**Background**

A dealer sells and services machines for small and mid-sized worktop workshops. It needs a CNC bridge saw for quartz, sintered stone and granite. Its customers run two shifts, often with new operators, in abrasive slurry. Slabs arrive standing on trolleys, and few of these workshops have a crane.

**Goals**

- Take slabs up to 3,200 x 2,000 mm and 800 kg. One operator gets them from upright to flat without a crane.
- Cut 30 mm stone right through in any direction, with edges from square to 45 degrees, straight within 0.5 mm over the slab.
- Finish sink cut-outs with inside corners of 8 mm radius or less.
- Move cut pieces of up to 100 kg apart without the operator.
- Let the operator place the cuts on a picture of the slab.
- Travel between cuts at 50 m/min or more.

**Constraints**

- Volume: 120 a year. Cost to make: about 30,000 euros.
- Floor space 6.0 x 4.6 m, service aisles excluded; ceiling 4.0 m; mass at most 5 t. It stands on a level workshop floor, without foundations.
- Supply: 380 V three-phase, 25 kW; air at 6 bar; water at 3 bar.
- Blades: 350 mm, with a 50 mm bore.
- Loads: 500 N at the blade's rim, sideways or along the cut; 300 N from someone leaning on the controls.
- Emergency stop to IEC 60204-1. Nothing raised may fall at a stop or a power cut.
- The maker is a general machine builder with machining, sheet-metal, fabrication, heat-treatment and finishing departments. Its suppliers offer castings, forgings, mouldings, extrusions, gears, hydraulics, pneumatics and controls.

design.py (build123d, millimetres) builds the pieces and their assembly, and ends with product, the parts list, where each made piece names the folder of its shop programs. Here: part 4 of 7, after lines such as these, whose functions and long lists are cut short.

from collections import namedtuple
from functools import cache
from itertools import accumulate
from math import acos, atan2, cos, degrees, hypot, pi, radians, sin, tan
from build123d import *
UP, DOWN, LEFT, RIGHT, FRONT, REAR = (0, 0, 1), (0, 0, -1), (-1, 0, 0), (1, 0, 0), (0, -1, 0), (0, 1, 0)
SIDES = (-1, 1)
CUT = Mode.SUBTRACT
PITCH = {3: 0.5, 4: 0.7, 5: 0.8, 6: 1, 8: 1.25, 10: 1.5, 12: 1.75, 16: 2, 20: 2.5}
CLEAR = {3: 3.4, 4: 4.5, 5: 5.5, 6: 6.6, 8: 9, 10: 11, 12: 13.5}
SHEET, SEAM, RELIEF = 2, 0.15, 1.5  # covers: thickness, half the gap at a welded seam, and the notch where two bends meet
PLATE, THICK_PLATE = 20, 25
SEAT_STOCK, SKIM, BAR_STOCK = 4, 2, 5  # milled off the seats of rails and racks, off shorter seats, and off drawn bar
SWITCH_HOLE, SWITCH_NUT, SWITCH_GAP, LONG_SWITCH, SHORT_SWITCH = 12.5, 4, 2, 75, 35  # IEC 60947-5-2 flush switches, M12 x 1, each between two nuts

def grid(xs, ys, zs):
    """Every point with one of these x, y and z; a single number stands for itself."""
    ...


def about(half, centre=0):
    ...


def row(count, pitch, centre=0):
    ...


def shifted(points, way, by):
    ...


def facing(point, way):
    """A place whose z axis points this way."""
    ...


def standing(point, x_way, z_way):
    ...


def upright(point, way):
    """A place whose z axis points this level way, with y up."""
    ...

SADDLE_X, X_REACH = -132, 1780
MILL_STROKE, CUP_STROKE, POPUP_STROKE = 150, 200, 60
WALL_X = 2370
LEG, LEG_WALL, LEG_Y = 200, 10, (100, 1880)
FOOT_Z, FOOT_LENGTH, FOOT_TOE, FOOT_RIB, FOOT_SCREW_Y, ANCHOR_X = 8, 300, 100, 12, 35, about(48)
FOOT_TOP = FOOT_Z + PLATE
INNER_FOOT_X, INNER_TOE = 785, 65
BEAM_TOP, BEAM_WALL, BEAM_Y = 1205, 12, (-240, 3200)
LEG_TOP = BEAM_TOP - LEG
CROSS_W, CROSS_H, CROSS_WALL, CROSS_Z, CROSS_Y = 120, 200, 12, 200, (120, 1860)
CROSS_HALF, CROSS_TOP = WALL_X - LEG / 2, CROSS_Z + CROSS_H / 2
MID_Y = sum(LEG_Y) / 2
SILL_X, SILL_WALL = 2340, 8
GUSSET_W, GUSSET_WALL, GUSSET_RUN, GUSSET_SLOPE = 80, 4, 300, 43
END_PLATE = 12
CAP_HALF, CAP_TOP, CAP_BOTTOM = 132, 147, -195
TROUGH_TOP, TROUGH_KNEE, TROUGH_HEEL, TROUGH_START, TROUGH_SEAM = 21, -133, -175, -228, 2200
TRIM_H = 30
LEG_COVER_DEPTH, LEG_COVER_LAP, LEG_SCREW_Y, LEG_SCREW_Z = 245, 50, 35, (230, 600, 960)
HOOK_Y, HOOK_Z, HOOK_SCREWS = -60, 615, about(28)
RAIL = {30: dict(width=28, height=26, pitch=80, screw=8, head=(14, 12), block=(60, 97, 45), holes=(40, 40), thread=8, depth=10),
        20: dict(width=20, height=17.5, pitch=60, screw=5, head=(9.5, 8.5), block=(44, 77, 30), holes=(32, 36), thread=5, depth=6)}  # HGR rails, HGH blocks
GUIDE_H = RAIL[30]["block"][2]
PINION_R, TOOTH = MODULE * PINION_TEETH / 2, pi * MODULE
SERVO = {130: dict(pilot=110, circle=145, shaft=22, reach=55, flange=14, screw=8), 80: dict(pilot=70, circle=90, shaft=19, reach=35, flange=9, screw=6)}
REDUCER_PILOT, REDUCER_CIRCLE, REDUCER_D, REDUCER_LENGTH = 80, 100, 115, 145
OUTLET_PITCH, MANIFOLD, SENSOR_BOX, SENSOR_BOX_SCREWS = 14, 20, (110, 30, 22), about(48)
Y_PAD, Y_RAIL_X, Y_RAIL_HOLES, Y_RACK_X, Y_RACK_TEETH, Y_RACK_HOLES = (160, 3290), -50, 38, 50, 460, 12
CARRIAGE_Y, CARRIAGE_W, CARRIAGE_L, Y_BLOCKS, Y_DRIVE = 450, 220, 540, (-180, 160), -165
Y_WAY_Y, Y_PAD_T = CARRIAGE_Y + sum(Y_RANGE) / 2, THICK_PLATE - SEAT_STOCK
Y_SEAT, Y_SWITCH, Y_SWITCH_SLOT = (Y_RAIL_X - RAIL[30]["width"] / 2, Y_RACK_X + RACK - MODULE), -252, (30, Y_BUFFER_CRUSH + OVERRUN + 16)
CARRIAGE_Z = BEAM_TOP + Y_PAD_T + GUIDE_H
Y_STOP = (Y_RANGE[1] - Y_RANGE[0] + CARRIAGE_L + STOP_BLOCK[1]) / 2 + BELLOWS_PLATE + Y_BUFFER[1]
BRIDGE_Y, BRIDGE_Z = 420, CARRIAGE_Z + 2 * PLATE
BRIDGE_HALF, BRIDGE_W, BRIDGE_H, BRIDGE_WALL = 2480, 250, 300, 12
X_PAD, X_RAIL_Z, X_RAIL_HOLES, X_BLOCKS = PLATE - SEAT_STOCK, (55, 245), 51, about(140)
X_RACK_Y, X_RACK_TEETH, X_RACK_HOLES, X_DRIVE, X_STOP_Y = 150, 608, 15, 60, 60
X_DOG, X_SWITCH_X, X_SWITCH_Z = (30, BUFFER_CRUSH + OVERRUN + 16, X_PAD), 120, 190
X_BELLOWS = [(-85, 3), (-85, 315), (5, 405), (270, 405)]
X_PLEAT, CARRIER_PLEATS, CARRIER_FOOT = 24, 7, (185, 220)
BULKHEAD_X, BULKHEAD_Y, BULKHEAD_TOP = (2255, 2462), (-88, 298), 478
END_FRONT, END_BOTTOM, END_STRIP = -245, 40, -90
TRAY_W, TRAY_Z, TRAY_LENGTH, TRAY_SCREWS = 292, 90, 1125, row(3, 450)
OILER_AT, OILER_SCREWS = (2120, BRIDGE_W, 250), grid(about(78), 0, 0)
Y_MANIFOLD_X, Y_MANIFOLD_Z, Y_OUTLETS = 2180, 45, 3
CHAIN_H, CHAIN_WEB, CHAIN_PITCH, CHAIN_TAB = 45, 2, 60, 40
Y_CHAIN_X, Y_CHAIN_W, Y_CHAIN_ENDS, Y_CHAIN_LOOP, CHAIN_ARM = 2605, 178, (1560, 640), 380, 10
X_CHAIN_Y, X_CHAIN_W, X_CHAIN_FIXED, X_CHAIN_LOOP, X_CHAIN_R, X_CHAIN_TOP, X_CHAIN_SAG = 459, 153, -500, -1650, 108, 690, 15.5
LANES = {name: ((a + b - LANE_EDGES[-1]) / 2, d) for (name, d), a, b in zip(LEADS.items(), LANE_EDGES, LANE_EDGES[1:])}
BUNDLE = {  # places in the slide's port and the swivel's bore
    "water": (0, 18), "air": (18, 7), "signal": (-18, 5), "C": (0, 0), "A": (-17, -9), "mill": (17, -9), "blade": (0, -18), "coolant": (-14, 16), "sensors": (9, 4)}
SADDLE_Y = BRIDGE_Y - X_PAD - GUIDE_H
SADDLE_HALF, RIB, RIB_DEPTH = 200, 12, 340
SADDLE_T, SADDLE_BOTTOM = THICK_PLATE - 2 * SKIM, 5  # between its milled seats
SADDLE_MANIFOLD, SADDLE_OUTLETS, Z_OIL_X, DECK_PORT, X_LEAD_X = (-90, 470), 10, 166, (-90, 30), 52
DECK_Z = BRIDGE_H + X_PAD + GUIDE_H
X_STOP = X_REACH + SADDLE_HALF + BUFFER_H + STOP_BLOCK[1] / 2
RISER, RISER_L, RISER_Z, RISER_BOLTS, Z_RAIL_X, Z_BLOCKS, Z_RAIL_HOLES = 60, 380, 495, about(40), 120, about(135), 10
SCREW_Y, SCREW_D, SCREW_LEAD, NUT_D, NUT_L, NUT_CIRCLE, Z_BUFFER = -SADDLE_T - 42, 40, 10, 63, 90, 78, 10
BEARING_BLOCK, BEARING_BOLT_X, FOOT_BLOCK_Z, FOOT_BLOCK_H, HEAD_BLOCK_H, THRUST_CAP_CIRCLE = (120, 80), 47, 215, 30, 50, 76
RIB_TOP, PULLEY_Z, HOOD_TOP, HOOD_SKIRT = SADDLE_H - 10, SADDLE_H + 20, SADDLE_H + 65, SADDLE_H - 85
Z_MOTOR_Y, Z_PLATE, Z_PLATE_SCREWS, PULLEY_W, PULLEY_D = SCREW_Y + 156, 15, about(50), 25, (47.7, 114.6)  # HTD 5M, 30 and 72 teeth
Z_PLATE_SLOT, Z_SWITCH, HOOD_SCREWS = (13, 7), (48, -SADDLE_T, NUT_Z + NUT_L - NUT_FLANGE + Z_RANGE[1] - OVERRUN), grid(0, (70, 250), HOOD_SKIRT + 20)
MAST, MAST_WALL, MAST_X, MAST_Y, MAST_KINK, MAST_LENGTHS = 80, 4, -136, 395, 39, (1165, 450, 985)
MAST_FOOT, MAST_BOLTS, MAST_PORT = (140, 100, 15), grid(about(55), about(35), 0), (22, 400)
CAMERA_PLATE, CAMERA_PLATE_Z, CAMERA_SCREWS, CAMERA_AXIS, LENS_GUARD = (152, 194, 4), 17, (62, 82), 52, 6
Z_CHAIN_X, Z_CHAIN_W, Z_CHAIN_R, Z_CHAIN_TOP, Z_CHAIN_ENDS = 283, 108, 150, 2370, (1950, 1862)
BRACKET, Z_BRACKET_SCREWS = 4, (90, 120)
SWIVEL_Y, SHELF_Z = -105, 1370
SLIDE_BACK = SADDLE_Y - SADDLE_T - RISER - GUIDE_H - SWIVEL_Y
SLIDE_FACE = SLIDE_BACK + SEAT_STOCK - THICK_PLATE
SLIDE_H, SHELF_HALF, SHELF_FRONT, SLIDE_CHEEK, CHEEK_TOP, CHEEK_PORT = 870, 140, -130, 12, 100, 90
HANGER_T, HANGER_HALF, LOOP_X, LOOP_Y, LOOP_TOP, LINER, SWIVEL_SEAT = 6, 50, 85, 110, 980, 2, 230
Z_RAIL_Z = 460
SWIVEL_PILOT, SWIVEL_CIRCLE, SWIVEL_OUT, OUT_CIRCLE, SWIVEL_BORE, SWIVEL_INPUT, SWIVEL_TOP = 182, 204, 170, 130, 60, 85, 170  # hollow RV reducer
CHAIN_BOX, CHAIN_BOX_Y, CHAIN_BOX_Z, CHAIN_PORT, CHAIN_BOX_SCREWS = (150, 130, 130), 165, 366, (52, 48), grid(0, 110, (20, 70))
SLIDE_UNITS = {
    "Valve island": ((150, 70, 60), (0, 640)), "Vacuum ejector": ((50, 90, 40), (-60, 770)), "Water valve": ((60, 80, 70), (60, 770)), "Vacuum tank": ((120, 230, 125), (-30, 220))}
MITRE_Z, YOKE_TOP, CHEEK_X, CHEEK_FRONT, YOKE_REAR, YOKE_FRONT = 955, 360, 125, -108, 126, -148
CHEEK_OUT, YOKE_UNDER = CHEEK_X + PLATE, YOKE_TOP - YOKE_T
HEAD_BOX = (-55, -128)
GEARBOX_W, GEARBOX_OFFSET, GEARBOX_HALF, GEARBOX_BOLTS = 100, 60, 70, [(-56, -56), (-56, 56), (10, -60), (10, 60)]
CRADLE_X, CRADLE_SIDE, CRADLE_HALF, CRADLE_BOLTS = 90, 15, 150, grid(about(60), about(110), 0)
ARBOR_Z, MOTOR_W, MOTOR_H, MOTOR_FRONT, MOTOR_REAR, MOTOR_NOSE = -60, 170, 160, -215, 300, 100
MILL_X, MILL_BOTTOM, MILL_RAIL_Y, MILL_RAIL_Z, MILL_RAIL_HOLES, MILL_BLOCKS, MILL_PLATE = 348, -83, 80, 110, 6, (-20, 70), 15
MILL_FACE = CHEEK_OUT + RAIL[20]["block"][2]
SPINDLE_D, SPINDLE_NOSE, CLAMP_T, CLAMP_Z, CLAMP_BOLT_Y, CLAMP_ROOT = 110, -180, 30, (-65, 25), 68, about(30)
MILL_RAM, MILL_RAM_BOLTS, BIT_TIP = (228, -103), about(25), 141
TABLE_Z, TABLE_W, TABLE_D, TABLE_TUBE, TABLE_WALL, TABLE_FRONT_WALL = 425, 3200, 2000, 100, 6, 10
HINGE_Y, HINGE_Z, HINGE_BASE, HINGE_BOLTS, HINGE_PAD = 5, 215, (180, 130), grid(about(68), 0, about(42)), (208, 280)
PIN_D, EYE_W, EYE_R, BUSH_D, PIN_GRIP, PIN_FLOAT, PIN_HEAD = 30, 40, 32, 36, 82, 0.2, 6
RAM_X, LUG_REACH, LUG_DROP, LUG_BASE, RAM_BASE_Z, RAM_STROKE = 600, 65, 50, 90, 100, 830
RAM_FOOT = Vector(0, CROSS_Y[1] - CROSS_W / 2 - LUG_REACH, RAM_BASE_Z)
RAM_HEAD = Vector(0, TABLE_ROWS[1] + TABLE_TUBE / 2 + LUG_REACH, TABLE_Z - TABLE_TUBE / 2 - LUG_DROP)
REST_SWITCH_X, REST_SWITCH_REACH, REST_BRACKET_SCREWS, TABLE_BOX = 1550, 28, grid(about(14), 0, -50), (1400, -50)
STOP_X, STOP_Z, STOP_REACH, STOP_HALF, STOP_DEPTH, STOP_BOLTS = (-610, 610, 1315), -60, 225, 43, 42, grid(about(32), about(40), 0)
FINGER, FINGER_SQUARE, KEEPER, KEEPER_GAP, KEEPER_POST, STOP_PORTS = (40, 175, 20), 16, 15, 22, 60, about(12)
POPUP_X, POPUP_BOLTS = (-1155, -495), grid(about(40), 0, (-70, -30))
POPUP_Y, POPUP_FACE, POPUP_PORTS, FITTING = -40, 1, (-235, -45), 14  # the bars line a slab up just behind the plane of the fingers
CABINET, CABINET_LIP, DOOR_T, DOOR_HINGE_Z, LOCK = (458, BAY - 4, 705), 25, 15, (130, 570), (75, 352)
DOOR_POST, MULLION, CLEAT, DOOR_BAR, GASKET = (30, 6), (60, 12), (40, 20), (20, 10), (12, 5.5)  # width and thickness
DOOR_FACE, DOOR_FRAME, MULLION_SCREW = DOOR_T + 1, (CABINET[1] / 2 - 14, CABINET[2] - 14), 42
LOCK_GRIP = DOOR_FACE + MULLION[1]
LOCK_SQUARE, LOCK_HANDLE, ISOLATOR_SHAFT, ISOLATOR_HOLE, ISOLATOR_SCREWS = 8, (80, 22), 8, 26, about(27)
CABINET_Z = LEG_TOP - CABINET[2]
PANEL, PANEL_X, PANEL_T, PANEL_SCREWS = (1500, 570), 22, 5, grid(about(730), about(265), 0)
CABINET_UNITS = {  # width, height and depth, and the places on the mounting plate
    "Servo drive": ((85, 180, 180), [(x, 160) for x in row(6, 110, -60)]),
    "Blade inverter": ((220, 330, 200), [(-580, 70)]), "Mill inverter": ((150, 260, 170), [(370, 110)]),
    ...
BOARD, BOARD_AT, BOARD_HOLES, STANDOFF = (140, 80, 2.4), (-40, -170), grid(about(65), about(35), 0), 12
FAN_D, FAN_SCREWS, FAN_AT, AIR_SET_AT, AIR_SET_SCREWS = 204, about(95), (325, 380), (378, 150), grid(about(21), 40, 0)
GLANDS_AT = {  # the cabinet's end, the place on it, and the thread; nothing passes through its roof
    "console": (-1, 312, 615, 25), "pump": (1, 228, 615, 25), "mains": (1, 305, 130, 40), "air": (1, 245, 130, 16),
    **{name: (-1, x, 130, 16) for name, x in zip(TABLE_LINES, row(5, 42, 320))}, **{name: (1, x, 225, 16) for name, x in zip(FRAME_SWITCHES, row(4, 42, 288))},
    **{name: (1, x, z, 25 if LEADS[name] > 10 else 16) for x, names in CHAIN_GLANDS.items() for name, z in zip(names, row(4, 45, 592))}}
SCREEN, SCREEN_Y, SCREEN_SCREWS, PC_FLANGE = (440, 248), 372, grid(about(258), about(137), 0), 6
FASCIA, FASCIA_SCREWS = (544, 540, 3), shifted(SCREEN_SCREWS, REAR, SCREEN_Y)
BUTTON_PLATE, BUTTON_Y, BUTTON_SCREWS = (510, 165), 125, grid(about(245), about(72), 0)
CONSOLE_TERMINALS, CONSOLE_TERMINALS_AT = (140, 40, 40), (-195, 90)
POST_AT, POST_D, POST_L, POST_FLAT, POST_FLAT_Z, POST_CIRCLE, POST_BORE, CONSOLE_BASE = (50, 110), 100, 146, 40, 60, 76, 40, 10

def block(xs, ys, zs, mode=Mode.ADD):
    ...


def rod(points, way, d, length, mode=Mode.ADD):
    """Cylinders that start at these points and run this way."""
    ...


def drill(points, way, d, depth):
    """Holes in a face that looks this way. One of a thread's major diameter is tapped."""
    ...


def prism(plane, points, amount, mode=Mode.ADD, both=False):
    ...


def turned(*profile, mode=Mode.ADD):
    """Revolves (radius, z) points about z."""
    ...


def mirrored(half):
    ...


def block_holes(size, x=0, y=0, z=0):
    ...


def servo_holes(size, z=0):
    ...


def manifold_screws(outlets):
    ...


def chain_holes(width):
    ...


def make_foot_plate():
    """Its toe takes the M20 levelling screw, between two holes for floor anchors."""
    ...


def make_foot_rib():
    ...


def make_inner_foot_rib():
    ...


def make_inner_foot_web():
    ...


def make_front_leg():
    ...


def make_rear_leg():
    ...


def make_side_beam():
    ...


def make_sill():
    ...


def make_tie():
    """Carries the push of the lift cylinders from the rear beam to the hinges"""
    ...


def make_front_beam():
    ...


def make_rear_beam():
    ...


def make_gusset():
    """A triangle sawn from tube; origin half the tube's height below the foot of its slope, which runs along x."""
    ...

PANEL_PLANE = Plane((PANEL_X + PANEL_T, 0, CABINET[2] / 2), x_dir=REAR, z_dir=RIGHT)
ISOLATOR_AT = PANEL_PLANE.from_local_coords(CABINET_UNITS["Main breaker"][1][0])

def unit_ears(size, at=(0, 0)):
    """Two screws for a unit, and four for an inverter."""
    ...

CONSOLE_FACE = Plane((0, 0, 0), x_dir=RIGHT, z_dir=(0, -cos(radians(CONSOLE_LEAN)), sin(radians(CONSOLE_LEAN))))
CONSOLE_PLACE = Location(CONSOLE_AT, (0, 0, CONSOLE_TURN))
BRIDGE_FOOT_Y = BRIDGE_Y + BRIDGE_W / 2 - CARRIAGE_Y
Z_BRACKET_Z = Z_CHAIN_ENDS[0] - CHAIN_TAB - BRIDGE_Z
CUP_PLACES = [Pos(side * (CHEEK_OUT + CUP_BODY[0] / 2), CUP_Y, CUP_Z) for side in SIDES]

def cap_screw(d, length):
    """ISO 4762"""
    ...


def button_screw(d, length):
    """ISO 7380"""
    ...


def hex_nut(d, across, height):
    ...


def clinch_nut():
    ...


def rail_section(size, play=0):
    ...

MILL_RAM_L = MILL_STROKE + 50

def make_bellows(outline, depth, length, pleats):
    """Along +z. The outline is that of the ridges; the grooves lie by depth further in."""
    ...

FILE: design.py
def make_x_bellows(length, pleats):
    """Every few pleats it has PVC carriers: a shoe that is clipped round both X rails, and a foot that slides on the beam."""
    (front, _), _, _, (_, top) = X_BELLOWS
    with BuildPart() as bellows:
        add(make_bellows(X_BELLOWS[::-1], X_PLEAT, length, pleats))
        with BuildSketch(*[Plane.XY.offset((k + 0.5) * length / pleats - 0.5) for k in range(CARRIER_PLEATS // 2, pleats, CARRIER_PLEATS)]):
            with Locations((front + X_PLEAT + 0.5, 20)):
                Rectangle(-X_PAD - 7 - front - X_PLEAT, BRIDGE_H - 30, align=Align.MIN)
            with Locations(*[Location((-X_PAD, z), 90) for z in X_RAIL_Z]):
                Polygon(*rail_section(30, 0.3), align=None, mode=CUT)
            with Locations((CARRIER_FOOT[0], BRIDGE_H + 0.3)):
                Rectangle(CARRIER_FOOT[1] - CARRIER_FOOT[0], top - X_PLEAT - BRIDGE_H - 0.8, align=Align.MIN)
        extrude(amount=1)
    return bellows.part

def make_chain(path, width, tabs):
    """A cable chain along a path in XY, with a tab at each end on its left (1) or right (-1); its links are drawn as webs without their ribs"""
    count = round(path.length / CHAIN_PITCH)
    pins = [path @ (k / count) for k in range(count + 1)]
    links = [Location((a + b) / 2, (0, 0, degrees(atan2((b - a).Y, (b - a).X)))) for a, b in zip(pins, pins[1:])]
    with BuildPart() as chain:
        for side in SIDES:
            with BuildSketch(Plane.XY.offset(side * (width / 2 - 1))):
                with Locations(*links):
                    Rectangle(path.length / count, CHAIN_H - 8)
                with Locations(*pins):
                    Circle(CHAIN_H / 2 - 0.5)
            extrude(amount=-side * CHAIN_WEB)
            rod(shifted(pins, UP, side * (width / 2 - 1)), (0, 0, side), 16, 1)
        with Locations(*[link * Pos(0, side * (CHAIN_H / 2 - 5.5)) for link in links for side in SIDES]):
            Box(22, CHAIN_WEB, width - 4)
        for end, way, side in zip((0, 1), SIDES, tabs):
            with Locations(Location(path @ end, (0, 0, degrees(atan2((path % end).Y, (path % end).X))))):
                block((-5 * way, (CHAIN_TAB + 12) * way), (side * CHAIN_H / 2, side * (CHAIN_H / 2 - CHAIN_WEB)), about(width / 2))
                drill(grid(way * CHAIN_TAB, side * CHAIN_H / 2, chain_holes(width)), (0, side, 0), CLEAR[4], CHAIN_WEB)
    return chain.part


Y_CHAIN_Z = (LEG_TOP + CHAIN_H / 2, CARRIAGE_Z + PLATE + CHAIN_ARM + CHAIN_H / 2)
X_CHAIN_Z = TRAY_Z + CHAIN_H / 2
X_CHAIN_END = SADDLE_X + MAST_X - CHAIN_TAB
Z_CHAIN_Y = SWIVEL_Y + CHAIN_BOX_Y + SHEET + CHAIN_H / 2
Z_CHAIN_ARC = Z_CHAIN_TOP - CHAIN_H / 2 - Z_CHAIN_R


def make_y_chain():
    low, high = Y_CHAIN_Z
    with BuildLine() as path:
        Line((Y_CHAIN_ENDS[0], low), (Y_CHAIN_LOOP, low))
        ThreePointArc((Y_CHAIN_LOOP, low), (Y_CHAIN_LOOP - (high - low) / 2, (high + low) / 2), (Y_CHAIN_LOOP, high))
        Line((Y_CHAIN_LOOP, high), (Y_CHAIN_ENDS[1], high))
    return make_chain(path.wire(), Y_CHAIN_W, (1, -1))


def x_chain_path():
    """The upper run sags from the mast to the loop."""
    r, sag = X_CHAIN_R, radians(X_CHAIN_SAG)
    centre = Vector(X_CHAIN_LOOP, X_CHAIN_Z + r)
    crest = centre + Vector(-sin(sag), cos(sag)) * r
    knee = crest + Vector(1 / tan(sag), 1) * (X_CHAIN_TOP - crest.Y)
    with BuildLine() as path:
        Line((X_CHAIN_FIXED, X_CHAIN_Z), (X_CHAIN_LOOP, X_CHAIN_Z))
        ThreePointArc((X_CHAIN_LOOP, X_CHAIN_Z), centre - Vector(r, 0), crest)
        FilletPolyline(crest, knee, (X_CHAIN_END, X_CHAIN_TOP), radius=r)
    return path.wire()


def make_x_chain():
    return make_chain(x_chain_path(), X_CHAIN_W, (1, -1))


def make_z_chain():
    front, rear = Z_CHAIN_Y, Z_CHAIN_Y + 2 * Z_CHAIN_R
    with BuildLine() as path:
        Line((rear, Z_CHAIN_ENDS[0]), (rear, Z_CHAIN_ARC))
        ThreePointArc((rear, Z_CHAIN_ARC), (front + Z_CHAIN_R, Z_CHAIN_ARC + Z_CHAIN_R), (front, Z_CHAIN_ARC))
        Line((front, Z_CHAIN_ARC), (front, Z_CHAIN_ENDS[1]))
    return make_chain(path.wire(), Z_CHAIN_W, (-1, -1))


def make_edge_trim():
    length, x = BEAM_Y[1] - TROUGH_START, CAP_HALF - SHEET / 2
    with BuildPart() as edge:
        block(about(2.5, x), about(length / 2), (TROUGH_TOP + 3 - TRIM_H, TROUGH_TOP + 3))
        fillet(edge.edges().filter_by(Axis.Y).group_by(Axis.Z)[-1], 2)
        block(about(SHEET / 2 - 0.02, x), about(length / 2), (TROUGH_TOP - TRIM_H, TROUGH_TOP), CUT)
    return edge.part


# ================================================================ electrical units and fittings
def make_unit(size):
    """A cased unit with vents in its flanks and a row of terminals; those that clip on a DIN rail are drawn with ears too"""
    w, h, depth = size
    with BuildPart() as unit:
        block(about(w / 2), about(h / 2), (0, depth - 8))
        block(about(w / 2 - 6), (6 - h / 2, 20 - h / 2), (0, depth))
        for x in {p[0] for p in unit_ears(size)}:
            block(about(12, x), about(h / 2 + 16), (0, 3))
        for y in row(4, h / 6):
            for side in SIDES:
                block((side * (w / 2 - 2), side * w / 2), about(h / 24, y), (0.2 * depth, 0.6 * depth), CUT)
        drill(unit_ears(size), DOWN, CLEAR[5], 3)
    return unit.part


def make_main_breaker():
    """Its rotary drive has a square shaft that reaches the handle in the door."""
    size, _ = CABINET_UNITS["Main breaker"]
    with BuildPart() as breaker:
        add(make_unit(size))
        rod([(0, 0, 0)], UP, 50, size[2] + 10)
        block(about(ISOLATOR_SHAFT / 2), about(ISOLATOR_SHAFT / 2), (0, CABINET[0] + DOOR_FACE - ISOLATOR_AT.X - SHEET - 4))
    return breaker.part


def make_isolator_handle():
    with BuildPart() as handle:
        with BuildSketch():
            RectangleRounded(70, 70, 6)
        extrude(amount=4)
        rod([(0, 0, 4)], UP, 42, 10)
        block((-22, 48), about(7), (14, 36))
        drill([(34, 7, 26)], REAR, 8.5, 14)  # for a padlock
        rod([(0, 0, 0)], DOWN, ISOLATOR_HOLE - 2, 24)
        block(about(ISOLATOR_SHAFT / 2 + 1), about(ISOLATOR_SHAFT / 2 + 1), (-24, -2), CUT)
        drill(grid(0, ISOLATOR_SCREWS, 4), UP, CLEAR[4], 4)
    return handle.part


def make_sensor_box():
    w, h, depth = SENSOR_BOX
    with BuildPart() as box:
        block(about(w / 2), about(h / 2), (0, depth))
        rod(grid(row(6, OUTLET_PITCH), 0, depth), UP, 9, 6)
        drill(grid(SENSOR_BOX_SCREWS, 0, depth), UP, CLEAR[5], depth)
    return box.part


def make_vacuum_tank():
    """Upright on a strap, with a water trap and its drain at the bottom."""
    (d, h, depth), _ = SLIDE_UNITS["Vacuum tank"]
    with BuildPart() as tank:
        rod([(0, -h / 2, depth - d / 2)], REAR, d, h)
        fillet(tank.edges().filter_by(GeomType.CIRCLE), 15)
        rod([(d / 4, -h / 2, depth - d / 2)], FRONT, 24, 35)
        block(about(12), about(h / 2 - 20), (0, depth - d + 5))
        block(about(12), about(h / 2 + 16), (0, 3))
        drill(unit_ears((d, h, depth)), DOWN, CLEAR[5], 3)
    return tank.part


def make_oil_manifold(outlets):
    """One metering valve for each outlet, along its lower side."""
    with BuildPart() as manifold:
        block(about(outlets * OUTLET_PITCH / 2 + 18), about(MANIFOLD / 2), (0, MANIFOLD))
        rod(grid(row(outlets, OUTLET_PITCH), -MANIFOLD / 2, MANIFOLD / 2), FRONT, 10, 8)
        drill(manifold_screws(outlets), DOWN, CLEAR[5], MANIFOLD)
    return manifold.part


def make_oiler():
    with BuildPart() as oiler:
        block(about(90), (0, 3), about(15))
        block(about(65), (3, 110), (-25, 45))
        rod([(0, 66, 45)], UP, 84, 110)
        drill(OILER_SCREWS, FRONT, CLEAR[6], 3)
    return oiler.part


def make_fan(depth):
    """A filter fan, or its outlet filter: a louvred grille and a duct."""
    r = FAN_D / 2
    with BuildPart() as fan:
        block(about(r + 8), about(r + 8), (0, 6))
        for y in row(13, 14):
            block(about(0.85 * r), about(5.5, y), (0, 6), CUT)
        turned((r - 4, 0), (r - 4, -depth), (r - 1, -depth), (r - 1, 0))
        drill(grid(FAN_SCREWS, FAN_SCREWS, 6), UP, CLEAR[4], 6)
    return fan.part


def make_grommet(hole, bore, wall):
    r = hole / 2
    with BuildPart() as grommet:
        turned((bore / 2, 2), (r + 2.5, 2), (r + 2.5, 0), (r, 0), (r, -wall), (r + 1.5, -wall), (r - 0.5, -wall - 2), (bore / 2, -wall - 2))
    return grommet.part


def make_gasket():
    """A hollow section, drawn free: the shut door squeezes it to 4, with about 40 N a metre."""
    with BuildPart() as gasket:
        for wall, cavity in ((0, Mode.ADD), (1, CUT)):
            with BuildSketch(Plane.XY.offset(wall)):
                for grow, mode in ((GASKET[0] - 2 * wall, Mode.ADD), (2 * wall - GASKET[0], CUT)):
                    RectangleRounded(*[size - DOOR_BAR[0] + grow for size in DOOR_FRAME], 10 + grow / 2, mode=mode)
            extrude(amount=GASKET[1] - 2 * wall, mode=cavity)
    return gasket.part


def make_air_set():
    """Shut-off valve, filter with its bowl, regulator with its knob, and pressure switch."""
    with BuildPart() as unit:
        block(about(27), (0, 48), (0, 3))
        block(about(27), about(20), (0, 55))
        rod([(0, -20, 30)], FRONT, 40, 70)
        rod([(0, 20, 30)], REAR, 30, 35)
        drill(AIR_SET_SCREWS, DOWN, CLEAR[4], 3)
    return unit.part


def make_panel_fitting(thread, bore, *head):
    """Anything that is held in a panel's hole by a nut: a thread below z = 0, and a turned head above."""
    with BuildPart() as fitting:
        turned((bore / 2, -16), (thread / 2, -16), (thread / 2, 0), *head, (bore / 2, head[-1][1]))
    return fitting.part


def make_selector():
    with BuildPart() as selector:
        add(make_panel_fitting(22, 0, (15, 0), (15, 9), (12, 11)))
        with Locations(Rot(0, 0, 30)):
            block(about(3.5), about(13), (11, 24))
    return selector.part


def make_hand_wheel():
    with BuildPart() as wheel:
        add(make_panel_fitting(22, 0, (34, 0), (34, 6), (30, 8), (24, 10), (22, 24)))
        rod([(12, 6, 24)], UP, 9, 16)
    return wheel.part


def make_panel_pc():
    with BuildPart() as pc:
        block(about(SCREEN[0] / 2 + 46), about(SCREEN[1] / 2 + 21), (-PC_FLANGE, 0))
        block(about(SCREEN[0] / 2), about(SCREEN[1] / 2), (-55, 0))
        block(about(SCREEN[0] / 2 - 2), about(SCREEN[1] / 2 - 2), (0, SHEET + FASCIA[2] - 1))
        drill(SCREEN_SCREWS, UP, 4, PC_FLANGE)
    return pc.part


def make_keyboard():
    with BuildPart() as keyboard:
        with BuildSketch():
            RectangleRounded(430, 125, 8)
        extrude(amount=12)
        with Locations((0, 0, 14)):
            with GridLocations(21, 22, 19, 5):
                Box(17, 17, 6)
    return keyboard.part


def make_mouse():
    with BuildPart() as mouse:
        with BuildSketch():
            SlotOverall(105, 58, rotation=90)
        extrude(amount=30)
        fillet(mouse.edges().group_by(Axis.Z)[-1], 20)
    return mouse.part


def make_camera():
    """Origin on the plate; the lens looks down."""
    with BuildPart() as camera:
        block(about(22), (-CAMERA_PLATE[2] - 26, -CAMERA_PLATE[2]), (50, 95))
        block(about(22), about(22, -CAMERA_AXIS), (35, 102))
        with Locations((0, -CAMERA_AXIS, 0)):
            rod([(0, 0, 35)], DOWN, 40, 14)
            rod([(0, 0, 21)], DOWN, 54, 62)
            rod([(0, 0, -41)], DOWN, 68, 18)
        drill(grid(0, -CAMERA_PLATE[2], CAMERA_SCREWS), REAR, 4, 10)
    return camera.part


def make_hook():
    with BuildPart() as hook:
        block(about(8), about(40), (0, 4))
        rod([(0, 8, 2)], (0, -0.25, 1), 13, 62)
        block(about(10), about(45), (-10, 0), CUT)
        drill(grid(0, HOOK_SCREWS, 4), UP, CLEAR[4], 4)
    return hook.part


def make_hinge_half(pin):
    """Half of a weld-on door hinge; its web points along -x, on the +y side of its axis."""
    with BuildPart() as half:
        rod([(0, 0, 0)], DOWN, 14, 40)
        block((-16, -3), (3, 8), (-40, 0))
        if pin:
            rod([(0, 0, 0)], UP, 8, 25)
        else:
            drill([(0, 0, 0)], UP, 8.1, 27)
    return half.part


def make_lock_case():
    with BuildPart() as case:
        block(about(15), about(27), (-SHEET - 5, -SHEET))
        rod([(0, 0, 4)], DOWN, 21.5, LOCK_GRIP + 3.5)
        drill([(0, 0, 4)], UP, 10.1, LOCK_GRIP + 4)
        drill(grid(0, about(20), -SHEET), UP, 4, 5)
    return case.part


def make_lock_cam():
    """It stands open, as it is when the door is hung; a quarter turn draws it up its ramp and behind the mullion."""
    with BuildPart() as cam:
        rod([(0, 0, 6)], DOWN, 10, LOCK_GRIP + 8)
        rod([(0, 0, 4.1)], UP, 16, 1.9)
        block(about(LOCK_SQUARE / 2), about(LOCK_SQUARE / 2), (6, 14))
        prism(Plane.YZ.offset(-9), mirrored([(12, -LOCK_GRIP - 4), (12, -LOCK_GRIP - 2.5), (3, -LOCK_GRIP)]), LOCK[0] - 4)
        rod([(0, 0, 0.4 - LOCK_GRIP)], DOWN, 16, 3)
        drill([(0, 0, 14)], UP, 4, 10)
    return cam.part


def make_lock_handle():
    length, top = LOCK_HANDLE
    with BuildPart() as handle:
        rod([(0, 0, 6)], UP, 22, top - 10)
        block(about(length / 2), about(5), (8, top - 4))
        block(about(LOCK_SQUARE / 2 + 0.05), about(LOCK_SQUARE / 2 + 0.05), (6, 14), CUT)
        drill([(0, 0, top)], UP, CLEAR[4], top)
    return handle.part


# ================================================================ where things stand
ORIGIN = Location()
WALLS = [Pos(side * WALL_X, 0, BEAM_TOP) for side in SIDES]
Y_WAYS = [wall * Pos(0, Y_WAY_Y) * Rot(0, 0, turn) for wall, turn in zip(WALLS, (180, 0))]
CAPS = [wall * Pos(0, BEAM_Y[0] - END_PLATE) for wall in WALLS]
LEG_FRONTS = [Pos(side * WALL_X, 0, 0) for side in SIDES]
OUTER_FEET = [Pos(side * WALL_X, y, FOOT_Z) * Rot(0, 0, turn) * Pos(0, -LEG / 2 - FOOT_TOE) for side in SIDES for y, turn in zip(LEG_Y, (0, 180))]
INNER_FEET = [Pos(side * INNER_FOOT_X, y, FOOT_Z) * Rot(0, 0, turn) * Pos(0, -CROSS_W / 2 - INNER_TOE) for side in SIDES for y, turn in zip(CROSS_Y, (0, 180))]
TABLE = Pos(0, 0, TABLE_Z)
TABLE_TUBES = TABLE * Pos(0, 0, -TABLE_TUBE / 2)
HINGES = [standing((side * INNER_FOOT_X, HINGE_Y, HINGE_Z), REAR, RIGHT) for side in SIDES]
HINGE_BASES = [upright((side * INNER_FOOT_X, CROSS_Y[0] - CROSS_W / 2, HINGE_Z), FRONT) for side in SIDES]
RAM_WAY = (RAM_HEAD - RAM_FOOT).normalized()
RAM_FEET = [standing(RAM_FOOT + Vector(side * RAM_X, 0), REAR, RIGHT) for side in SIDES]
RAM_HEADS = [standing(RAM_HEAD + Vector(side * RAM_X, 0), FRONT, LEFT) for side in SIDES]
RAM_BARRELS = [standing(at.position, (-side, 0, 0), RAM_WAY) for side, at in zip(SIDES, RAM_FEET)]
LUG_PAIR = [Pos(0, 0, -PIN_GRIP / 2), Pos(0, 0, PIN_GRIP / 2 - PLATE)]
PINS = [facing(at.position, LEFT if at.position.X > 0 else RIGHT) * Pos(0, 0, PIN_GRIP / 2) for at in HINGES + RAM_FEET + RAM_HEADS]
PIN_ENDS = [pin * facing((0, 0, -PIN_GRIP - PIN_FLOAT), DOWN) for pin in PINS]
STOPS = [TABLE * Pos(x, 0, STOP_Z) for x in STOP_X]
STOP_FACES = [at * upright((0, 0, 0), FRONT) for at in STOPS]
STOP_UNITS = [at * Pos(0, 0, KEEPER_GAP + KEEPER) for at in STOP_FACES]
POPUPS = [TABLE * Pos(x, POPUP_Y, 0) for x in POPUP_X]
PACK = Pos(0, CROSS_Y[1] + CROSS_W / 2, CROSS_Z)
PACK_ROOF = Pos(0, CROSS_Y[1], CROSS_TOP)
REST_BRACKET = Pos(REST_SWITCH_X, CROSS_Y[1] - CROSS_W / 2, CROSS_TOP)
CAB = Pos(CROSS_HALF + 2, MID_Y, CABINET_Z)
CAB_ENDS = [CAB * standing((0, y, 0), RIGHT, FRONT) for y in (SHEET - CABINET[1] / 2, CABINET[1] / 2)]
FANS = [CAB * upright((FAN_AT[0], side * CABINET[1] / 2, FAN_AT[1]), (0, side, 0)) for side in SIDES]
GLANDS = {name: CAB * upright((x, side * CABINET[1] / 2, z), (0, side, 0)) for name, (side, x, z, _) in GLANDS_AT.items()}
AIR_SET = CAB * upright((AIR_SET_AT[0], CABINET[1] / 2, AIR_SET_AT[1]), REAR)
CABINET_FRONT = CAB * Pos(CABINET[0], 0, 0)
PANEL_PLACE = CAB * PANEL_PLANE.location
BOARD_PLACE = PANEL_PLACE * Pos(*BOARD_AT, STANDOFF - PANEL_T)
DOORS = CAB * Pos(CABINET[0] + DOOR_FACE, 0, 0)
DOOR_INSIDES = [DOORS * upright((-SHEET, side * CABINET[1] / 4, CABINET[2] / 2), LEFT) for side in SIDES]
DOOR_HINGES = [[CAB * Pos(CABINET[0], side * (CABINET[1] / 2 + 8), z) for z in DOOR_HINGE_Z] for side in SIDES]
LOCKS = [DOORS * upright((0, side * LOCK[0], LOCK[1]), RIGHT) for side in SIDES]
ISOLATOR = DOORS * upright((0, ISOLATOR_AT.Y, ISOLATOR_AT.Z), RIGHT)
EARTH_STUDS = [*[CAB * upright((400, side * (CABINET[1] / 2 - SHEET), 540), (0, -side, 0)) for side in SIDES], CONSOLE_PLACE * Pos(-100, 100, CONSOLE_BASE), *[DOORS * upright((-SHEET, side * 700, 540), LEFT) for side in SIDES]]
FACE = CONSOLE_PLACE * CONSOLE_FACE.location
CONSOLE_STRIP = CONSOLE_PLACE * Pos(*CONSOLE_TERMINALS_AT, CONSOLE_BASE)
BUTTONS = FACE * Pos(0, BUTTON_Y, FASCIA[2] + SHEET)
CARRIAGES = [Pos(side * WALL_X, CARRIAGE_Y, CARRIAGE_Z) for side in SIDES]
BELLOWS_PLATES = [at * upright((0, end * CARRIAGE_L / 2, 0), (0, end, 0)) for at in CARRIAGES for end in SIDES]
BRIDGE = Pos(0, BRIDGE_Y, BRIDGE_Z)
BRIDGE_FEET = [at * Pos(0, BRIDGE_FOOT_Y, PLATE) for at in CARRIAGES]
ENDS = [BRIDGE * Pos(side * BULKHEAD_X[0], 0, 0) for side in SIDES]
END_PANELS = [ENDS[0] * upright((0, END_FRONT - SHEET, 0), REAR), ENDS[1] * upright((0, END_FRONT, 0), FRONT)]
LEG_PANELS = [LEG_FRONTS[0] * upright((0, -LEG_COVER_DEPTH - SHEET, 0), REAR), LEG_FRONTS[1] * upright((0, -LEG_COVER_DEPTH, 0), FRONT)]
X_WAYS = [BRIDGE * standing((0, 0, z), DOWN, FRONT) for z in X_RAIL_Z]
Y_RAILS = [way * Pos(Y_RAIL_X, 0, Y_PAD_T) for way in Y_WAYS]
X_RAILS = [way * Pos(0, 0, X_PAD) for way in X_WAYS]
RACKS = [*[way * Pos(Y_RACK_X, 0, Y_PAD_T) for way in Y_WAYS], BRIDGE * Pos(X_DRIVE, X_RACK_Y, BRIDGE_H + X_PAD) * Rot(0, 0, -90)]
RACK_RUNS = [*[side * (CARRIAGE_Y + Y_DRIVE - Y_WAY_Y) for side in SIDES], SADDLE_X]
DRIVES = [rack * Pos(-PINION_R, run, GUIDE_H + PLATE) for rack, run in zip(RACKS, RACK_RUNS)]
SPUN = [drive * Rot(0, 0, -degrees(run / PINION_R)) for drive, run in zip(DRIVES, RACK_RUNS)]
RACK_SERVOS = [drive * Pos(0, 0, PLATE + REDUCER_LENGTH) * Rot(0, 0, turn) for drive, turn in zip(DRIVES, (180, 180, 90))]
DRIVE_NAMES, DRIVE_BODIES = ["left Y", "right Y", "X"], ["bridge", "bridge", "saddle"]
PINION_BODIES, ROTOR_BODIES = [f"{n} pinion" for n in DRIVE_NAMES], [f"{n} rotor" for n in DRIVE_NAMES]
Y_STOPS = [wall * Pos(0, Y_WAY_Y + end * Y_STOP, Y_PAD_T) * Rot(0, 0, turn) for end, turn in zip(SIDES, (0, 180)) for wall in WALLS]
X_STOPS = [BRIDGE * Pos(end * X_STOP, X_STOP_Y, BRIDGE_H) * Rot(0, 0, 90 * end) for end in SIDES]
SADDLE = Pos(SADDLE_X, SADDLE_Y, BRIDGE_Z)
SWITCH_SEATS = [  # the face that each switch looks out of, the thickness behind it, and how far the switch stands out: Y, Y, X, Z, table
    *[(at * facing((0, Y_SWITCH, 0), DOWN), PLATE, GUIDE_H - SWITCH_GAP) for at in CARRIAGES], (SADDLE * facing((X_SWITCH_X, 0, X_SWITCH_Z), REAR), SADDLE_T, GUIDE_H - SWITCH_GAP),
    (SADDLE * facing(Z_SWITCH, FRONT), SADDLE_T + SKIM, SWITCH_NUT + 1), (REST_BRACKET * Pos(0, -REST_SWITCH_REACH, BRACKET), BRACKET, TABLE_Z - TABLE_TUBE - CROSS_TOP - BRACKET - SWITCH_GAP)]
SWITCHES = [seat * Pos(0, 0, out) for seat, _, out in SWITCH_SEATS]
SWITCH_NUTS = [seat * nut for seat, t, _ in SWITCH_SEATS for nut in (ORIGIN, facing((0, 0, -t), DOWN))]
Y_MANIFOLDS = [BRIDGE * upright((side * Y_MANIFOLD_X, BRIDGE_W, Y_MANIFOLD_Z), REAR) for side in SIDES]
X_MANIFOLD = SADDLE * upright((SADDLE_MANIFOLD[0], SKIM, SADDLE_MANIFOLD[1]), REAR)
RISERS = [SADDLE * upright((side * Z_RAIL_X, -SADDLE_T, RISER_Z), FRONT) for side in SIDES]
SCREW = SADDLE * Pos(0, SCREW_Y, 0)
BRAKE = SCREW * Pos(0, 0, FOOT_BLOCK_Z)
Z_MOTOR_PLATE = SADDLE * Pos(0, Z_MOTOR_Y, RIB_TOP)
Z_SERVO = SADDLE * standing((0, Z_MOTOR_Y, RIB_TOP), LEFT, DOWN)
MOTOR_PULLEY = SADDLE * Pos(0, Z_MOTOR_Y, PULLEY_Z) * Rot(0, 0, 180)
Z_BRACKET = SADDLE * Pos(SADDLE_HALF, 0, Z_BRACKET_Z)
MAST_BASE = SADDLE * Pos(MAST_X, MAST_Y, DECK_Z + PLATE)
MAST_POST = MAST_BASE * Pos(0, 0, MAST_FOOT[2])
MAST_KNEE = MAST_POST * Pos(0, 0, MAST_LENGTHS[0]) * Rot(MAST_KINK, 0, 0)
MAST_ARM = MAST_KNEE * Pos(0, 0, MAST_LENGTHS[1]) * Rot(MAST_KINK, 0, 0)
CAMERA = Pos((MAST_ARM * Pos(0, 0, MAST_LENGTHS[2])).position)
SLIDE = Pos(SADDLE_X, SWIVEL_Y, SHELF_Z)
Z_RAILS = [SLIDE * upright((side * Z_RAIL_X, SLIDE_BACK, Z_RAIL_Z), REAR) for side in SIDES]
SWIVEL_SERVO = SLIDE * Pos(0, SWIVEL_INPUT, SWIVEL_TOP)
HEAD = Pos(SADDLE_X, SWIVEL_Y, MITRE_Z)
NECK = HEAD * Pos(0, 0, YOKE_TOP)
SENSOR_BOXES = [TABLE * upright((TABLE_BOX[0], TABLE_TUBE, TABLE_BOX[1]), REAR), HEAD * standing((*HEAD_BOX, YOKE_UNDER), RIGHT, DOWN)]
TRUNNIONS = [HEAD * upright((side * (CRADLE_X + CRADLE_SIDE), 0, 0), (side, 0, 0)) for side in SIDES]
MITRE_BEARINGS = [HEAD * upright((side * (CHEEK_X + 1), 0, 0), (side, 0, 0)) for side in SIDES]
GEARBOX = HEAD * Pos(-CHEEK_OUT, 0, 0)
MITRE_SERVO = GEARBOX * Pos(-GEARBOX_W / 2, GEARBOX_OFFSET, GEARBOX_HALF) * Rot(0, 0, 90)
ARBOR = HEAD * standing((0, MOTOR_FRONT, ARBOR_Z), RIGHT, FRONT)
MILL_RAILS = [HEAD * upright((CHEEK_OUT, y, MILL_RAIL_Z), RIGHT) for y in about(MILL_RAIL_Y)]
MILL_CARRIAGE = HEAD * Pos(MILL_FACE, 0, 0)
MILL_CYLINDER = HEAD * Pos(*MILL_RAM, YOKE_UNDER - MILL_RAM_L)
SPINDLE = HEAD * Pos(MILL_X, 0, SPINDLE_NOSE)
RING = SPINDLE * Pos(0, 0, -30)
SPINDLE_CLAMPS = [HEAD * Pos(MILL_X, 0, z) * Rot(turn, 0, 0) for z, turn in zip(CLAMP_Z, (0, 180))]
CUPS = [HEAD * at for at in CUP_PLACES]

# ================================================================ the list of parts
S235, S355, DC01, C45, ALUMINIUM = "mild steel S235", "structural steel S355", "steel DC01", "steel C45", "aluminium 6061-T6"
WHITE, BLACK, GREY, SLATE = "#f1f0ee paint", "#16161b paint", "#3a3d42 paint", "#2f3a4a paint"
STEEL, ALLOY, DARK, RUBBER, BRIGHT = "steel", "aluminium", "#1c1c1e plastic", "black rubber", "zinc steel"
PIECES, COPIES, Copy = {}, {}, namedtuple("Copy", "piece body place shape")


def listed(name, part, body, places, entry):
    """Places the copies of a piece, and notes its entry and each copy's body for the product."""
    places = [places] if isinstance(places, Location) else places
    PIECES[name] = entry
    for k, place in enumerate(places):
        COPIES[f"{name}-{k + 1}"] = Copy(name, body if isinstance(body, str) else body[k * len(body) // len(places)], place, place * part)
    return [copy.shape for copy in COPIES.values() if copy.piece == name]


def made(name, part, body, places, material=S235, finish=WHITE):
    return listed(name, part, body, places, {"folder": name.lower().replace(" ", "_"), "material": material, "finish": finish})


def bought(name, part, body, places, what, finish=STEEL, kg=None, **more):
    return listed(name, part, body, places, {"bought": what, "finish": finish, **({"grams": 1000 * kg} if kg else {}), **more})


def screws(name, size, body, frames, points=((0, 0, 0),), way=UP, lift=0, more=()):
    """Standard screws whose heads bear on these points of each frame, lifted along the way that the heads look."""
    d, length = map(int, size.split(" M")[1].split("x"))
    part = {"ISO4762": cap_screw, "ISO7380": button_screw}[size.split()[0]](d, length)
    frames = [frames] if isinstance(frames, Location) else frames
    places = [frame * facing(p, w) for frame in frames for ps, w in [(points, way), *more] for p in shifted(ps, w, lift)]
    return listed(name, part, body, places, {"bought": size})


def clinch_nuts(name, screw_names, grip):
    """Clinch nuts behind the sheet, so far under the heads of these screws."""
    heads = [COPIES[key] for key in copies(screw_names)]
    return listed(name, clinch_nut(), [head.body for head in heads], [head.place * facing((0, 0, -grip), DOWN) for head in heads], {"bought": "CLINCH M4"})


def glands(name, thread, bore):
    part = make_panel_fitting(thread, bore, (thread / 2 + 4, 0), (thread / 2 + 4, 22), (thread / 2 - 1, 30))
    return bought(name, part, "frame", [GLANDS[n] for n, at in GLANDS_AT.items() if at[3] == thread], f"cable gland M{thread}, IP68, for up to {bore} mm", DARK, thread / 800, threads=stud(thread, 0, -16, 1.5))


def gland_nuts(name, thread, across):
    places = [GLANDS[n] * Pos(0, 0, -SHEET - 7) for n, at in GLANDS_AT.items() if at[3] == thread]
    return bought(name, hex_nut(thread, across, 7), "frame", places, f"gland nut M{thread}", DARK, thread / 4000, threads=tapped(thread, 7, [(0, 0, 7)], UP, 1.5))


def grommet(name, body, place, hole, bore, wall):
    return bought(name, make_grommet(hole, bore, wall), body, place, f"cable grommet {hole} x {bore} for a wall of {wall}", RUBBER, material="rubber")


def both_sides(points, half):
    """For screws(): a pattern on the left face and on the right face."""
    return dict(points=shifted(points, LEFT, half), way=LEFT, more=[(shifted(points, RIGHT, half), RIGHT)])


def tapped(d, depth, points, way, pitch=None):
    return [{"male": False, "d": d, "pitch": pitch or PITCH[d], "from": tuple(Vector(p)), "to": tuple(Vector(p) - Vector(way) * depth)} for p in points]


def stud(d, start, end, pitch=None, **more):
    return [{"male": True, "d": d, "pitch": pitch or PITCH[d], "from": (0, 0, start), "to": (0, 0, end), **more}]


def servo_threads(size, at):
    return tapped(SERVO[size]["screw"], 20, [Vector(at) + Vector(p) for p in servo_holes(size)], UP)


def block_threads(size):
    return tapped(RAIL[size]["thread"], RAIL[size]["depth"], block_holes(size, z=RAIL[size]["block"][2]), UP)


def each(frames, *steps):
    return [frame * step for frame in frames for step in steps]


def cabinet_unit(name, what, finish, kg, part=None):
    size, places = CABINET_UNITS[name]
    return bought(name, part or make_unit(size), "frame", [PANEL_PLACE * Pos(*at) for at in places], what, finish, kg)


def slide_unit(name, what, finish, kg, part=None):
    size, (x, z) = SLIDE_UNITS[name]
    return bought(name, part or make_unit(size), "slide", SLIDE * upright((x, SLIDE_FACE, z), FRONT), what, finish, kg)

def copies(names):
    """The copies that these names stand for: those of a piece, or a single one."""
    return [key for name in names.split(", ") for key, copy in COPIES.items() if name in (key, copy.piece)]


def few(name, first, last):
    return ", ".join(copies(name)[first - 1:last])


@cache
def bounds(key):
    box = COPIES[key].shape.bounding_box()
    return tuple(box.min), tuple(box.max)


def joined(how, names, others):
    """Joins each of these copies to those of the others that it touches."""
    def touch(a, b):
        return all(lo < hi + 1 for p, q in ((a, b), (b, a)) for lo, hi in zip(bounds(p)[0], bounds(q)[1]))

    return [[a, b, how] for a in copies(names) for b in copies(others) if touch(a, b)]


def put(names, way=UP, travel=None):
    keys = copies(names) or [names]
    size = max((abs((Vector(bounds(k)[1]) - Vector(bounds(k)[0])).dot(Vector([abs(c) for c in way]))) for k in copies(names)), default=0)
    return [{"put": keys, "from": tuple(way), "travel": travel or round(size + 20)}]


def fit(names, way=UP, travel=None):
    """Like put(), but the way is that of each copy's own axes: screws go in along themselves."""
    ways = {}
    for key in copies(names):
        turned_way = (Location((0, 0, 0), COPIES[key].place.orientation) * Pos(way)).position
        ways.setdefault(tuple(round(c, 6) + 0 for c in turned_way), []).append(key)
    return [step for world, keys in ways.items() for step in put(", ".join(keys), world, travel)]


def steer(names, *moves):
    return [{"put": copies(names) or [names], "path": [tuple(Vector(way) * far) for way, far in moves]}]


def group(name, *steps):
    return [{"group": name, "steps": [step for some in steps for step in some]}]


def joint(name, kind, on, moves, at, axis, span=None, **more):
    return {"name": name, "type": kind, "on": on, "moves": moves, "at": tuple(getattr(at, "position", at)), "axis": tuple(axis), **({"range": span} if span else {}), **more}


def drive(name, fixed, moving, rated, peak, speed, brake=False):
    return {"joint": name, "by": [fixed, moving], "rated": rated, "peak": peak, "speed": speed, "brake": brake}


def via(body, frame, *points):
    """Corners of a cable's way, in this frame; a fourth number is the radius of the bend there."""
    return [(body, (frame * Pos(*tuple(p)[:3])).position, tuple(p)[3:]) for p in points]


def cable(d, finish, *ways):
    """A cable that runs straight from corner to corner, and takes each corner at four diameters' radius."""
    corners = [corner for way in ways for corner in way]
    legs = [b[1] - a[1] for a, b in zip(corners, corners[1:])]
    through = [(corners[0][0], corners[0][1], legs[0])]
    for (body, at, radius), before, after in zip(corners[1:], legs, legs[1:]):
        cut = min((radius or [4 * d])[0] * tan(radians(before.get_angle(after)) / 2), (at - through[-1][1]).length, 0.7 * after.length)
        through += [(body, at - before.normalized() * cut, before), (body, at + after.normalized() * cut, after)]
    through.append((*corners[-1][:2], legs[-1]))
    kept = [p for p, q in zip(through, through[1:] + [None]) if not q or (q[1] - p[1]).length > 2]
    return {"d": d, "finish": finish, "through": [[body, tuple(at), tuple(way.normalized())] for body, at, way in kept]}


def terminal(name, out=0, k=0, along=0):
    """A point on the terminals of a unit in the cabinet, or so far in front of them."""
    (_, h, depth), places = CABINET_UNITS[name]
    return (PANEL_PLACE * Pos(places[k][0] + along, places[k][1] - h / 2 + 13, depth + out)).position


def slide_terminal(name, *outs, along=0):
    (_, h, depth), (x, z) = SLIDE_UNITS[name]
    return via("slide", SLIDE, *[(x + along, SLIDE_FACE - depth - out, z - h / 2 + 13) for out in outs])


def link(d, start, end, finish=RUBBER):
    """Wiring from one terminal to another, in front of the deepest unit in the cabinet; the ducts that it runs in are left out"""
    x = terminal("Blade inverter").X + 5 * d
    return cable(d, finish, via("frame", ORIGIN, start, (x, start.Y, start.Z), (x, end.Y, end.Z), end))


def to_gland(start, name, out=20):
    """From a terminal out through a gland."""
    gland = GLANDS[name]
    return via("frame", ORIGIN, start, (gland.position.X, start.Y, start.Z)) + via("frame", gland, (0, 0, -60), (0, 0, out))


def chained(name, finish, start, *ways):
    """A cable from a terminal out through its gland, round a drip loop into its lane of the Y chain, and on these ways."""
    (lane, d), gland = LANES[name], GLANDS[name].position
    x, y = Y_CHAIN_X + lane, gland.Y + 230
    return cable(d, finish, to_gland(start, name, 60), via("frame", ORIGIN, (x, y, gland.Z - 40), (x, y, Y_CHAIN_Z[0])), *ways)


def y_chain(name):
    """Through the Y chain and up into the tray behind the bridge."""
    (low, high), lane = Y_CHAIN_Z, LANES[name][0]
    x = Y_CHAIN_X + lane
    r = (high - low) / 2
    return (via("frame", ORIGIN, (x, Y_CHAIN_LOOP - r, low, r)) + via("bridge", ORIGIN, (x, Y_CHAIN_LOOP - r, high, r), (x, BRIDGE_Y + 320, high))
            + via("bridge", BRIDGE, (x, X_CHAIN_Y + lane, X_CHAIN_Z)))


def x_chain(name):
    y, sag = X_CHAIN_Y + LANES[name][0], radians(X_CHAIN_SAG)
    loop = X_CHAIN_LOOP - X_CHAIN_R
    crest = X_CHAIN_Z + X_CHAIN_R * (1 + tan(pi / 4 - sag / 2))
    return via("bridge", BRIDGE, (loop, y, X_CHAIN_Z, X_CHAIN_R)) + via("saddle", BRIDGE, (loop, y, crest, X_CHAIN_R), (loop + (X_CHAIN_TOP - crest) / tan(sag), y, X_CHAIN_TOP, X_CHAIN_R))


def to_saddle(name, x):
    """From the Y chain through the X chain, and on to this x of the saddle."""
    return y_chain(name) + x_chain(name) + via("saddle", BRIDGE, (SADDLE_X + x, X_CHAIN_Y + LANES[name][0], X_CHAIN_TOP))


def z_chain(name):
    x, top, rear = SADDLE_X + Z_CHAIN_X + LANES[name][0], Z_CHAIN_ARC + Z_CHAIN_R, Z_CHAIN_Y + 2 * Z_CHAIN_R
    return (via("saddle", ORIGIN, (x, rear + 200, Z_CHAIN_ENDS[0] - 170), (x, rear, Z_CHAIN_ENDS[0] - 170), (x, rear, top, Z_CHAIN_R))
            + via("slide", ORIGIN, (x, Z_CHAIN_Y, top, Z_CHAIN_R), (x, Z_CHAIN_Y, Z_CHAIN_ENDS[1] - 5)))


def to_slide(name):
    """On through the Z chain and the chain box into the slide."""
    lane, (u, v) = LANES[name][0], BUNDLE[name]
    y, z = CHAIN_BOX_Y + CHAIN_PORT[0] + u, CHAIN_BOX_Z + CHAIN_PORT[1] + v
    return to_saddle(name, Z_CHAIN_X + lane) + z_chain(name) + via("slide", SLIDE, (Z_CHAIN_X + lane, y, z, 48), (LOOP_X + v, y, z))


def swivel(name, low, side=1):
    """Up beside the hanger, over it, and down through the swivel's bore to this height in the head. The leads are torsion-rated,
    and are tied at the hanger with C at the middle of its range: 180 degrees each way on 1.05 m."""
    u, v = BUNDLE[name]
    x, y = side * (LOOP_X + v), LOOP_Y + u
    return via("slide", SLIDE, (x, y, SLIDE_H - 20), (x, y, LOOP_TOP), (u, v, LOOP_TOP)) + via("yoke", HEAD, (u, v, low))


def plug(body, place, size, length, *outs):
    return via(body, place, *[(-size / 2 - 14 - out, 0, length - 45) for out in outs])


BIG_SERVO, Z_SERVO_NAME = "AC servo motor 130 flange 400 V 1.5 kW 3000 rpm with 17-bit absolute encoder", "AC servo motor 130 flange 400 V 1.5 kW 6 N m 2500 rpm with 17-bit absolute encoder"
SMALL_SERVO, MITRE_SERVO_NAME = "AC servo motor 80 flange 400 V 750 W 3000 rpm with 17-bit absolute encoder", "AC servo motor 80 flange 400 V 750 W 3000 rpm with 24 V brake and 17-bit absolute encoder"
PLANETARY, CYCLOIDAL, RIGHT_ANGLE = "planetary reducer 115, 10:1", "hollow cycloidal reducer size 50, 150:1, with moment bearings and lip seal", "precision planetary-bevel hollow-shaft gearbox 120:1, 250 N m, 90 % efficient, backlash 3 arcmin"
BALL_SCREW, BLADE_MOTOR, MILL_SPINDLE = "ball screw 40 x 10 with flange nut", "low-profile saw motor 380 V 15 kW 3000 to 6000 rpm", "water-cooled spindle motor 380 V 5.5 kW 24000 rpm ER25"
RAM, MILL_CYLINDER_NAME, CUP_CYLINDER = "hydraulic cylinder 80/45 x 830 with load-holding valve and 24 V end-of-stroke switch", "compact air cylinder 50 x 150 with check valve and reed switches", "guided air cylinder 50 x 200 with check valve and reed switches"
POPUP_CYLINDER, SWING_STOP = f"non-rotating air cylinder 40 x {POPUP_STROKE} with stop bar and reed switches", "pneumatic rotary actuator 40, 90 degrees, with reed switches"
SCREW_BRAKE, PROXIMITY = "power-off permanent-magnet holding brake 24 V 18 W, 12 N m", "flush inductive proximity switch M12 x 1, {} long, 24 V, range 4 mm, IP67"
THRUST, MITRE_PAIR = "paired angular-contact ball bearing 30 x 62 x 32", "sealed angular-contact ball bearing 7008, 40 x 68 x 15"
BUTTON_THREAD, DOOR_BODIES, LOCK_BODIES = stud(22, 0, -16, 1.5), ["front door", "rear door"], ["front lock", "rear lock"]
CUP_BODIES, EARTH_BODIES = ["left cup", "right cup"], ["frame"] * 3 + DOOR_BODIES
STOP_BODIES, POPUP_BODIES = [f"stop {k + 1}" for k in range(len(STOPS))], [f"popup {k + 1}" for k in range(len(POPUPS))]

if __name__ == "__main__":
    assembly = Compound(children=[
        # ---- welded base and walls
        *made("Foot plate", make_foot_plate(), "frame", OUTER_FEET + INNER_FEET),  # Foot plate
        *made("Front leg", make_front_leg(), "frame", each(LEG_FRONTS, Pos(0, LEG_Y[0], FOOT_TOP))),  # Front leg
        *made("Rear leg", make_rear_leg(), "frame", each(LEG_FRONTS, Pos(0, LEG_Y[1], FOOT_TOP))),  # Rear leg
        *made("Foot rib", make_foot_rib(), "frame", each(OUTER_FEET, *[standing((x - FOOT_RIB / 2, FOOT_TOE, PLATE), REAR, RIGHT) for x in about(74)])),  # Foot rib
        *made("Inner foot rib", make_inner_foot_rib(), "frame", each(INNER_FEET, *[standing((x - FOOT_RIB / 2, 0, PLATE), REAR, RIGHT) for x in about(LEG / 2 - 1.5 * FOOT_RIB)])),  # Inner foot rib
        *made("Inner foot web", make_inner_foot_web(), "frame", each(INNER_FEET, upright((0, INNER_TOE + 40, PLATE), FRONT))),  # Inner foot web
        *made("Front beam", make_front_beam(), "frame", Pos(0, CROSS_Y[0], CROSS_Z)),  # Front beam
        *made("Rear beam", make_rear_beam(), "frame", Pos(0, CROSS_Y[1], CROSS_Z)),  # Rear beam
        *made("Sill", make_sill(), "frame", [Pos(side * SILL_X, MID_Y, CROSS_Z) * Rot(0, 0, 90) for side in SIDES]),  # Sill
        *made("Tie", make_tie(), "frame", [Pos(side * INNER_FOOT_X, MID_Y, CROSS_Z) * Rot(0, 0, 90) for side in SIDES]),  # Tie
        *made("Gusset", make_gusset(), "frame", [Pos(side * (CROSS_HALF - GUSSET_RUN), y, CROSS_TOP) * Rot(0, 0, turn) * Rot(0, -GUSSET_SLOPE, 0) * Pos(0, 0, -CROSS_H / 2) for side, turn in zip(SIDES, (180, 0)) for y in CROSS_Y]),  # Gusset
        *made("Side beam", make_side_beam(), "frame", each(WALLS, Pos(0, sum(BEAM_Y) / 2, -LEG / 2) * Rot(0, 0, 90))),  # Side beam
